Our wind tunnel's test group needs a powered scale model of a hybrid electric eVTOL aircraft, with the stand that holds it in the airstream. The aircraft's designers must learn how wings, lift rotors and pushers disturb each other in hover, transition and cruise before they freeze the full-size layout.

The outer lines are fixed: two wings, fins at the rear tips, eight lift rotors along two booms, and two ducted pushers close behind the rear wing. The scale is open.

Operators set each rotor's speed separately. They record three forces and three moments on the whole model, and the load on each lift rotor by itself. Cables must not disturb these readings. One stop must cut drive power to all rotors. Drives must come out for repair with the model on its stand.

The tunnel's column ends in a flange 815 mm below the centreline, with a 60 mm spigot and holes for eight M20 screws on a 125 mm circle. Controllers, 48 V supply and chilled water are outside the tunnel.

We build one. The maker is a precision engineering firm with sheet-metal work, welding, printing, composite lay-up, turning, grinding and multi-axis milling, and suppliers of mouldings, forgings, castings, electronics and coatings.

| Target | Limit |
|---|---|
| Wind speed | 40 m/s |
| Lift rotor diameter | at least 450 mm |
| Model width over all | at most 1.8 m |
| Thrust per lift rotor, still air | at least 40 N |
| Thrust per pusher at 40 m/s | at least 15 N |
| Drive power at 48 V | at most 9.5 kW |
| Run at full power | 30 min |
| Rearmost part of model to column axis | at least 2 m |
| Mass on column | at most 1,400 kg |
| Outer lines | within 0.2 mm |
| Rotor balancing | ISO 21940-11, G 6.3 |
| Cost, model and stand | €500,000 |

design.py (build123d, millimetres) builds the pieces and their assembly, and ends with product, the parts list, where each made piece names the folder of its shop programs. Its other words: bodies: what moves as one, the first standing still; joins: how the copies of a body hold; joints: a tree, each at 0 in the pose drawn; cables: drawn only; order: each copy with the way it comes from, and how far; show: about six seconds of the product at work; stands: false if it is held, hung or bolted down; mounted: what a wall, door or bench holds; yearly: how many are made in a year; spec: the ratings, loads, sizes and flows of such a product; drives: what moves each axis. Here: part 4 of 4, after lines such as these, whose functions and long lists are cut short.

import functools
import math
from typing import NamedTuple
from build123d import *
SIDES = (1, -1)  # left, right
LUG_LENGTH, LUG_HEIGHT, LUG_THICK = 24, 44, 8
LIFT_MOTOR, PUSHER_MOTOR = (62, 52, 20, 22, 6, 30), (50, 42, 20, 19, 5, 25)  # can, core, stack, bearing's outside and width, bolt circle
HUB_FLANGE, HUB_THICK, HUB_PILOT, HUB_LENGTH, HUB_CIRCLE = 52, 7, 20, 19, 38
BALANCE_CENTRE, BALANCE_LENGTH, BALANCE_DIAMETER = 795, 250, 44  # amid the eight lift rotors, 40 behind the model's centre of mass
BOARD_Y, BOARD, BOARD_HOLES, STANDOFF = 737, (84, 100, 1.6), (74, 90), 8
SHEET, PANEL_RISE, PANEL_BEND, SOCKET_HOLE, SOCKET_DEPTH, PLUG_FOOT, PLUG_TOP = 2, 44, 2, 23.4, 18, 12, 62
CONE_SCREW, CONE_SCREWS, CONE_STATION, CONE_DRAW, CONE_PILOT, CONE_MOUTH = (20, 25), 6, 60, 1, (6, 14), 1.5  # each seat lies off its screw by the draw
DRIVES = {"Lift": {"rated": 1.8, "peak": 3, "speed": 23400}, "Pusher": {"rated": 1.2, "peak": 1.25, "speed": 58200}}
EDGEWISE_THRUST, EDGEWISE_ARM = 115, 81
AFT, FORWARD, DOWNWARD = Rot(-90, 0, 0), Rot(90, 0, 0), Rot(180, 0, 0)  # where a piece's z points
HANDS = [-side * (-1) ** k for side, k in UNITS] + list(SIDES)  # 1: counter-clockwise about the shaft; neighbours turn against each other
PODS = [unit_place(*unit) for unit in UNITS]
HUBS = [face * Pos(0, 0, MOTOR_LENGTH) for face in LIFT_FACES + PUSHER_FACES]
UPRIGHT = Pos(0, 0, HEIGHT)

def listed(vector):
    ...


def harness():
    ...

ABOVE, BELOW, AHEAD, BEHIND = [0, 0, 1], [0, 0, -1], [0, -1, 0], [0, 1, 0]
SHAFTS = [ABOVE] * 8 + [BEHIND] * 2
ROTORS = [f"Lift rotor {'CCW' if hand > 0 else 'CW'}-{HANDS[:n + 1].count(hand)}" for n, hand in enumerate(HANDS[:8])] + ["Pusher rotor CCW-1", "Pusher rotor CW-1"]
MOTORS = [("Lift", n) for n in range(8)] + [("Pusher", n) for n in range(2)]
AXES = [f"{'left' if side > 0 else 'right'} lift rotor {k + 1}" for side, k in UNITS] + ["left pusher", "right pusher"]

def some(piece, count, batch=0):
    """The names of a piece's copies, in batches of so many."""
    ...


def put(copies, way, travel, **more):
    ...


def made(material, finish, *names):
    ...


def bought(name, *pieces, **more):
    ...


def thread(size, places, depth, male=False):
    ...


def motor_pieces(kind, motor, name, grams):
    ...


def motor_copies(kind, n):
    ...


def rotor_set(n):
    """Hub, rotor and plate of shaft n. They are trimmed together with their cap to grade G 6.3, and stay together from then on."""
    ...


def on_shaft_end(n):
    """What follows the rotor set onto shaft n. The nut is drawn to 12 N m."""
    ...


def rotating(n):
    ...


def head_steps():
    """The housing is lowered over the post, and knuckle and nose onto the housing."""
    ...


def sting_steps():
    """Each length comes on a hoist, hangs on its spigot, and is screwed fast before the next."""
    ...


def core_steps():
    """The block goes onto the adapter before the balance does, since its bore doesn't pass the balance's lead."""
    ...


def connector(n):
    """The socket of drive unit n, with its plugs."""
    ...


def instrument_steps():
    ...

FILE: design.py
def airframe_steps():
    steps = [put(["Front wing-1", "Rear wing-1"], ABOVE, 40), put(some("Wing screw", 8), ABOVE, 140)]
    for n, (side, name) in enumerate(zip(SIDES, ("Left", "Right"))):
        boom = [{"put": [f"{name} boom-1"]}, put(some("Boom dowel", 2, n), ABOVE, 30), put(some("Accelerometer", 1, n), ABOVE, 40), put(some("Accelerometer screw", 2, n), ABOVE, 40)]
        pusher = [{"put": some("Shroud", 1, n)}, put(motor_copies("Pusher", n), BEHIND, 60), put(some("Pusher code ring", 1, n), BEHIND, 80),
                  put(some("Pusher motor screw, thread lock", 4, n), AHEAD, 50),
                  put(some("Speed pickup", 1, 8 + n), BEHIND, 60), put(some("Pickup screw, thread lock", 1, 8 + n), BEHIND, 60), put(some("Pylon", 1, n), AHEAD, 30),
                  put(some("Shroud screw, thread lock", 4, n), BEHIND, 100), put(connector(8 + n), ABOVE, 50)]
        steps += [{"group": f"{name.lower()} boom", "steps": boom}, put(f"@{name.lower()} boom", BELOW, 150), put(some("Boom screw", 8, n), ABOVE, 40),
                  put(f"{name} fin-1", (side, 0, 0), 30), put(some("Fin screw", 2, n), (side, 0, 0), 30),
                  *({"put": [f"{name} {end} cover-1"], "path": [[0, 0, -60], [side * 900, 0, 0]]} for end in ("front", "rear")),
                  put(some("Wing cover screw", 20, n), BELOW, 20), {"group": f"{name.lower()} pusher", "steps": pusher},
                  {"put": [f"@{name.lower()} pusher"], "path": [[0, 0, -160], [side * 800, 0, 0]]},
                  put(some("Rear pylon screw", 2, n) + some("Front pylon screw", 2, n), ABOVE, 30)]
    for n in range(8):
        unit = [{"put": some("Load cell", 1, n)}, put(some("Motor adapter", 1, n), ABOVE, 20), put(motor_copies("Lift", n), ABOVE, 20),
                put(some("Lift code ring", 1, n), ABOVE, 80), put(some("Lift motor screw, thread lock", 4, n), BELOW, 30),
                put(some("Speed pickup", 1, n), ABOVE, 50), put(some("Pickup screw, thread lock", 1, n), ABOVE, 50)]
        steps += [{"group": f"lift unit {n + 1}", "steps": unit}, put(f"@lift unit {n + 1}", ABOVE, 40), {"put": connector(n), "path": [listed(Plane(PODS[n]).y_dir * 8), [0, 0, 70]]}]
    steps += [put(some("Hose union", 2), ABOVE, 40), put(some("Cell screw, thread lock", 32), ABOVE, 70), put(some("Pod cap", 8), ABOVE, 80), put(some("Pod cap screw", 32), ABOVE, 40)]
    return steps + [put(some("Boom cover", 6), ABOVE, 40), put(some("Boom cover screw", 24), ABOVE, 40)]


def closing_steps():
    steps = [put("Left strut cover-1", (1, 0, 0), 60), put("Grommet-1", (-1, 0, 0), 60), put("Right strut cover-1", (-1, 0, 0), 60), put(some("Strut cover screw", 4), (-1, 0, 0), 50),
             {"put": ["Front band-1", "Middle band-1", "Rear band-1", "Power tie-1", *some("Signal tie", 2)], "in_place": "tied"}, put("Harness plug-1", ABOVE, 30), put("Shackle-1", BELOW, 30)]
    for n, (side, name) in enumerate(zip(SIDES, ("Left", "Right"))):
        steps += [put(some("Shell dowel", 4, n), (side, 0, 0), 20),
                  *({"put": [f"{name} {end} shell-1"], "path": [[side * 45, 0, 0], [0, 0, -40], [side * 170, 0, 0], [0, 0, -300]]} for end in ("front", "rear"))]
    steps += [put("Nose-1", AHEAD, 40), {"put": ["Tail-1"], "path": [[0, LUG_LENGTH + 2, 0], [0, 0, -200]]}]
    for n, side in enumerate(SIDES):
        steps.append(put(some("Shell screw", 12, n), (side, 0, 0), 30))
    for n, (hub, shaft) in enumerate(zip(HUBS, SHAFTS)):
        first, *rest = rotor_set(n)
        steps += [put(some("Key", 1, n), Plane(hub).x_dir, 10), {"group": f"rotor set {n + 1}", "steps": [{"put": first}, *(put(copies, shaft, 30) for copies in rest)]},
                  put(f"@rotor set {n + 1}", shaft, 70), *(put(copies, shaft, 70) for copies in on_shaft_end(n))]
    return steps


product = {
    "name": "Powered wind tunnel model of a hybrid electric aircraft, on its sting",
    "yearly": 1,
    "pieces": {
        **made("aluminium 6061-T6", "polished aluminium", "Left front shell", "Right front shell", "Left rear shell", "Right rear shell", "Nose", "Tail",
               "Left boom", "Right boom", "Boom cover", "Pod cap", "Hub cap", "Pylon", "Shroud", "Spinner"),
        **made("aluminium 7075-T6", "polished aluminium", "Front wing", "Rear wing", "Left front cover", "Right front cover", "Left rear cover", "Right rear cover", "Left fin", "Right fin",
               "Lift rotor CCW", "Lift rotor CW", "Pusher rotor CCW", "Pusher rotor CW"),
        **made("aluminium 7075-T6", "aluminium", "Hub", "Clamp plate", "Spinner plate", "Motor adapter", "Saddle", "Balance block", "Nut plate"),
        **made("aluminium 6061-T6", "aluminium", "Front frame", "Middle frame", "Rear frame", "Tray", "Left strut cover", "Right strut cover"),
        **made("aluminium 5052-H32", "aluminium", "Connector panel"),
        **made("structural steel S355", "blackened steel", "Core", "Catch bar", "Front barrel", "Rear barrel", "Crank spigot", "Head spigot"),
        **made("alloy steel 42CrMo4", "steel", "Balance adapter", "Balance holder", "Crank"),
        **made("cast iron", "dark grey paint", "Head nose", "Knuckle", "Housing"),
        **made("structural steel S355", "steel", "Post"),
        **made("FR4", "green plastic", "Amplifier board"),
        **motor_pieces("Lift", LIFT_MOTOR, "water-cooled brushless outrunner motor 62 x 43, 48 V, 1 kW, 1.8 N m, with keyed shaft and temperature sensor", (350, 230, 10)),
        **motor_pieces("Pusher", PUSHER_MOTOR, "water-cooled brushless outrunner motor 50 x 43, 48 V, 1.2 kW, 1.2 N m, with keyed shaft and temperature sensor", (220, 165, 5)),
        **bought("six-component strain gauge balance 44 x 250, lift 2.5 kN, drag and side force 600 N, 400 N m, 1:10 tapers", "Balance", material="steel", finish="steel", grams=2100,
                 threads=thread(10, [DOWNWARD, Pos(0, 0, BALANCE_LENGTH)], 24)),
        **bought("six-component load cell 300 N, tilt 20 N m, torque 5 N m, with 12 V CAN amplifier and temperature sensor", "Load cell", material="stainless steel", finish="stainless steel", grams=170),
        **bought("magnetic encoder pickup with index, 5 to 24 V, with screw lug", "Speed pickup", material="plastic", finish="black plastic", grams=4),
        **bought("magnetic code ring 62 x 64 x 6, with index", "Lift code ring", material="steel", finish="blackened steel", grams=8),
        **bought("magnetic code ring 50 x 52 x 6, with index", "Pusher code ring", material="steel", finish="blackened steel", grams=7),
        **bought("three-axis accelerometer 50 g, 12 V", "Accelerometer", material="aluminium", finish="aluminium", grams=10),
        **bought("two-axis inclinometer 30 degrees, 12 V", "Inclinometer", material="aluminium", finish="aluminium", grams=60),
        **bought("digital precision level 150 mm, with its own cell", "Head level", material="aluminium", finish="aluminium", grams=1400),
        **bought("keyed bulkhead socket M23 x 1, insert 3 x 30 A or 19 x 7 A", "Socket", material="brass", finish="nickel", grams=45, threads=thread(23, [Pos(0, 0, 22)], 22, True)),
        **bought("thin brass nut M23 x 1, 27 across flats", "Socket nut", material="brass", finish="nickel", grams=7, threads=thread(23, [Pos(0, 0, 4)], 4)),
        **bought("keyed cable plug M23 x 1 with gland, insert 3 x 30 A or 19 x 7 A", "Plug", material="brass", finish="nickel", grams=80, threads=thread(23, [Pos(0, 0, 22)], 22 - PLUG_FOOT)),
        **bought("keyed, latched modular in-line connector: socket, motor plug 3 x 40 A, sensor plugs 6 x 1 A, self-sealing plugs for hose 4 x 2.5",
                 "Unit plug", "Unit socket", "Sensor plug", "Hose plug", material="plastic", finish="black plastic", grams=3),
        **bought("straight union for hose 4 x 2.5, 10 bar", "Hose union", material="brass", finish="nickel", grams=4),
        **bought("heavy-duty modular plug, size 48, 30 x 40 A, 72 x 10 A and four self-sealing water couplings", "Harness plug", material="aluminium", finish="dark grey paint", grams=1600),
        **bought("split rubber cable grommet block, bores 28 and 18", "Grommet", material="rubber", finish="black rubber", grams=30),
        **bought("hexagon spacer M3 x 8, male and female", "Spacer", material="brass", finish="nickel", grams=2, threads=thread(3, [Pos()], 5, True) + thread(3, [Pos(0, 0, STANDOFF)], 6)),
        **bought("parallel key DIN 6885 B 3 x 3 x 12", "Key", material="steel", finish="steel", grams=1),
        **bought("nylon cable strap 9 x 750", "Front band", material="PA6", finish="white plastic", grams=10, flexible=True),
        **bought("nylon cable strap 9 x 850", "Middle band", material="PA6", finish="white plastic", grams=11, flexible=True),
        **bought("nylon cable strap 9 x 1000", "Rear band", material="PA6", finish="white plastic", grams=13, flexible=True),
        **bought("nylon cable tie 4.8 x 160", "Power tie", "Signal tie", material="PA6", finish="white plastic", grams=1, flexible=True),
        **bought("D shackle 7 mm, with screw pin", "Shackle", material="stainless steel", finish="stainless steel", grams=50),
        **bought("ISO4762 M3x10", "Accelerometer screw", "Pickup screw, thread lock"),
        **bought("ISO4762 M3x12", "Pod cap screw"),
        **bought("ISO4762 M3x20", "Boom cover screw"),
        **bought("ISO4762 M4x10", "Inclinometer screw"),
        **bought("ISO4762 M4x12", "Pusher motor screw, thread lock"),
        **bought("ISO4762 M4x16", "Cell screw, thread lock"),
        **bought("ISO4762 M4x20", "Lift motor screw, thread lock", "Rotor screw, thread lock"),
        **bought("ISO4762 M4x25", "Frame screw"),
        **bought("ISO4762 M4x45", "Shroud screw, thread lock", "Spinner screw, thread lock"),
        **bought("ISO4762 M6x20", "Adapter screw"),
        **bought("ISO4762 M8x20", "Block screw, thread lock", "Catch screw, thread lock"),
        **bought("ISO4762 M8x35", "Level screw", "Strut cover screw"),
        **bought("ISO4762 M8x55", "Holder screw"),
        **bought("ISO4762 M8x120", "Wing screw"),
        **bought("ISO4762 M10x35", "Draw screw"),
        **bought("ISO4762 M16x60", "Head screw, thread lock", "Knuckle screw, thread lock", "Post screw, thread lock"),
        **bought("ISO4762 M16x120", "Spigot screw, thread lock"),
        **bought("ISO10642 M3x12", "Wing cover screw"),
        **bought("ISO10642 M4x12", "Cap screw, thread lock"),
        **bought("ISO10642 M4x16", "Fin screw", "Rear pylon screw", "Nut plate screw"),
        **bought("ISO10642 M4x20", "Front pylon screw"),
        **bought("ISO10642 M5x20", "Shell screw"),
        **bought("ISO10642 M6x25", "Boom screw"),
        **bought("ISO7380 M3x6", "Board screw"),
        **bought("ISO7380 M4x6", "Panel screw"),
        **bought("ISO7380 M4x10", "Tray screw"),
        **bought("ISO4026 M4x5", "Trim screw, thread lock"),
        **bought("cone point set screw ISO 4027 M20 x 25, 45H", "Sting set screw, thread lock", material="steel", finish="blackened steel", grams=44,
                 threads=thread(CONE_SCREW[0], [Pos()], CONE_SCREW[1] - 3 * CONE_SCREW[0] / 8, True)),
        **bought("ISO2338 2.5x8", "Cap pin"),
        **bought("ISO2338 6x12", "Key pin"),
        **bought("ISO2338 6x16", "Shell dowel"),
        **bought("ISO2338 6x20", "Boom dowel", "Adapter dowel"),
        **bought("ISO2338 6x24", "Block dowel", "Frame dowel"),
        **bought("ISO2338 8x20", "Holder dowel", "Wing dowel"),
        **bought("ISO2338 10x30", "Sting dowel", "Head dowel"),
        **bought("ISO7040 M8", "Hub nut"),
        **bought("ISO7089 M8", "Hub washer"),
    },
    "bodies": {"frame": ["Post-1"], **{axis: rotating(n) for n, axis in enumerate(AXES)}},
    "joins": [*([dowel, "Balance block-1", "press"] for dowel in ["Adapter dowel-1", *some("Block dowel", 2)]),
              ["Key pin-1", "Balance adapter-1", "press"], ["Key pin-2", "Balance holder-1", "press"],
              *([dowel, f"Saddle-{n // 4 + 1}", "press"] for n, dowel in enumerate(some("Wing dowel", 8))),
              *([dowel, ("Left boom-1", "Right boom-1")[n // 2], "press"] for n, dowel in enumerate(some("Boom dowel", 4))),
              *([dowel, ("Front frame-1", *some("Middle frame", 2), "Rear frame-1")[n % 4], "press"] for n, dowel in enumerate(some("Shell dowel", 8) + some("Frame dowel", 4))),
              *([dowel, "Crank-1", "press"] for dowel in some("Holder dowel", 2)),
              *([dowel, piece, "press"] for dowel, piece in zip(some("Sting dowel", 3), ("Front barrel-1", "Rear barrel-1", "Rear barrel-1"))),
              *([dowel, piece, "press"] for dowel, piece in zip(some("Head dowel", 3), ("Knuckle-1", "Housing-1", "Housing-1"))),
              *([pin, rotor_copy, "press"] for pin, rotor_copy in zip(some("Cap pin", 10), ROTORS)),
              *([f"{kind} code ring-{k + 1}", f"{kind} bell-{k + 1}", "glue"] for kind, k in MOTORS),
              *([band, "Front barrel-1", "tie"] for band in ("Front band-1", "Middle band-1", "Rear band-1"))],
    "joints": [{"name": axis, "type": "hinge", "on": "frame", "moves": axis, "at": listed((UPRIGHT * hub).position), "axis": [hand * v for v in shaft]}
               for axis, hub, hand, shaft in zip(AXES, HUBS, HANDS, SHAFTS)],
    "drives": [{"joint": axis, "by": [f"{kind} stator-{k + 1}", f"{kind} bell-{k + 1}"], **DRIVES[kind], "brake": False} for axis, (kind, k) in zip(AXES, MOTORS)],
    # 48 V, 250 A from the tunnel's supply, through a two-channel stop contactor and ten fused servo controllers outside the model. Each controller feeds one motor by
    #   three PTFE cores in a sleeve (red or white; 4 mm2; 18 A to a lift motor, 28 A to a pusher, 30 A peak): harness plug, sting, socket and plug,
    #   wing channel, and the unit's own connector in boom or pylon. From its pickup's angle and index a controller parks its rotor and holds it against the wind.
    # 12 V, 1 A, fused, from the data system, by the three black leads: one to the amplifier board, which gives the balance's six bridges 5 V and passes 12 V to the inclinometer;
    #   one to each side's signal socket, with 19 cores: supply 2, the four load cells' bus 2, the pickups' clock 2 and data 5, motor temperatures 5, accelerometer 3.
    # Water, 0.6 l/min a side at 4 bar from the tunnel's chiller, by black hoses 4 x 2.5 through that side's five motors in a row: their 550 W of loss warm it by 13 K.
    # The stop button, door switch, overspeed, heat, loss of water, vibration, and overload of balance or load cell open the contactor. The motors brake electrically, into a resistor.
    "cables": harness(),
    # Every screw goes in with thread lock: medium on the pieces that are named so, weak on those that are often undone.
    "order": head_steps() + sting_steps() + core_steps() + instrument_steps() + airframe_steps() + closing_steps(),
    "show": [{"move": {axis: 1080 for axis in AXES[:8]}, "seconds": 2, "steady": True},  # hover
             {"move": {**{axis: 2160 for axis in AXES[:8]}, **{axis: 1440 for axis in AXES[8:]}}, "seconds": 2, "steady": True},  # transition
             {"move": {**{axis: 2520 for axis in AXES[:8]}, **{axis: 2520 for axis in AXES[8:]}}, "seconds": 1, "steady": True},  # the lift rotors run down to their index
             {"move": {axis: 4320 for axis in AXES[8:]}, "seconds": 1.5, "steady": True}],  # cruise
    "stands": False,
    "mounted": ["Post-1"],
    "spec": {"grams": 1230000,
             "volts": 48, "watts": 9500,
             "loads": [*({"on": ROTORS[n], "newtons": EDGEWISE_THRUST, "way": ABOVE, "at": listed((UPRIGHT * HUBS[n] * Rot(0, 0, 45) * Pos(EDGEWISE_ARM, 0, HUB_THICK)).position)} for n in range(8)),
                       *({"on": f"Hub-{n + 1}", "newtons": 50, "way": AHEAD} for n in (8, 9)),
                       {"on": "Front wing-1", "newtons": 240, "way": ABOVE}, {"on": "Rear wing-1", "newtons": 350, "way": ABOVE}]},  # the wings at their stall in 40 m/s
}
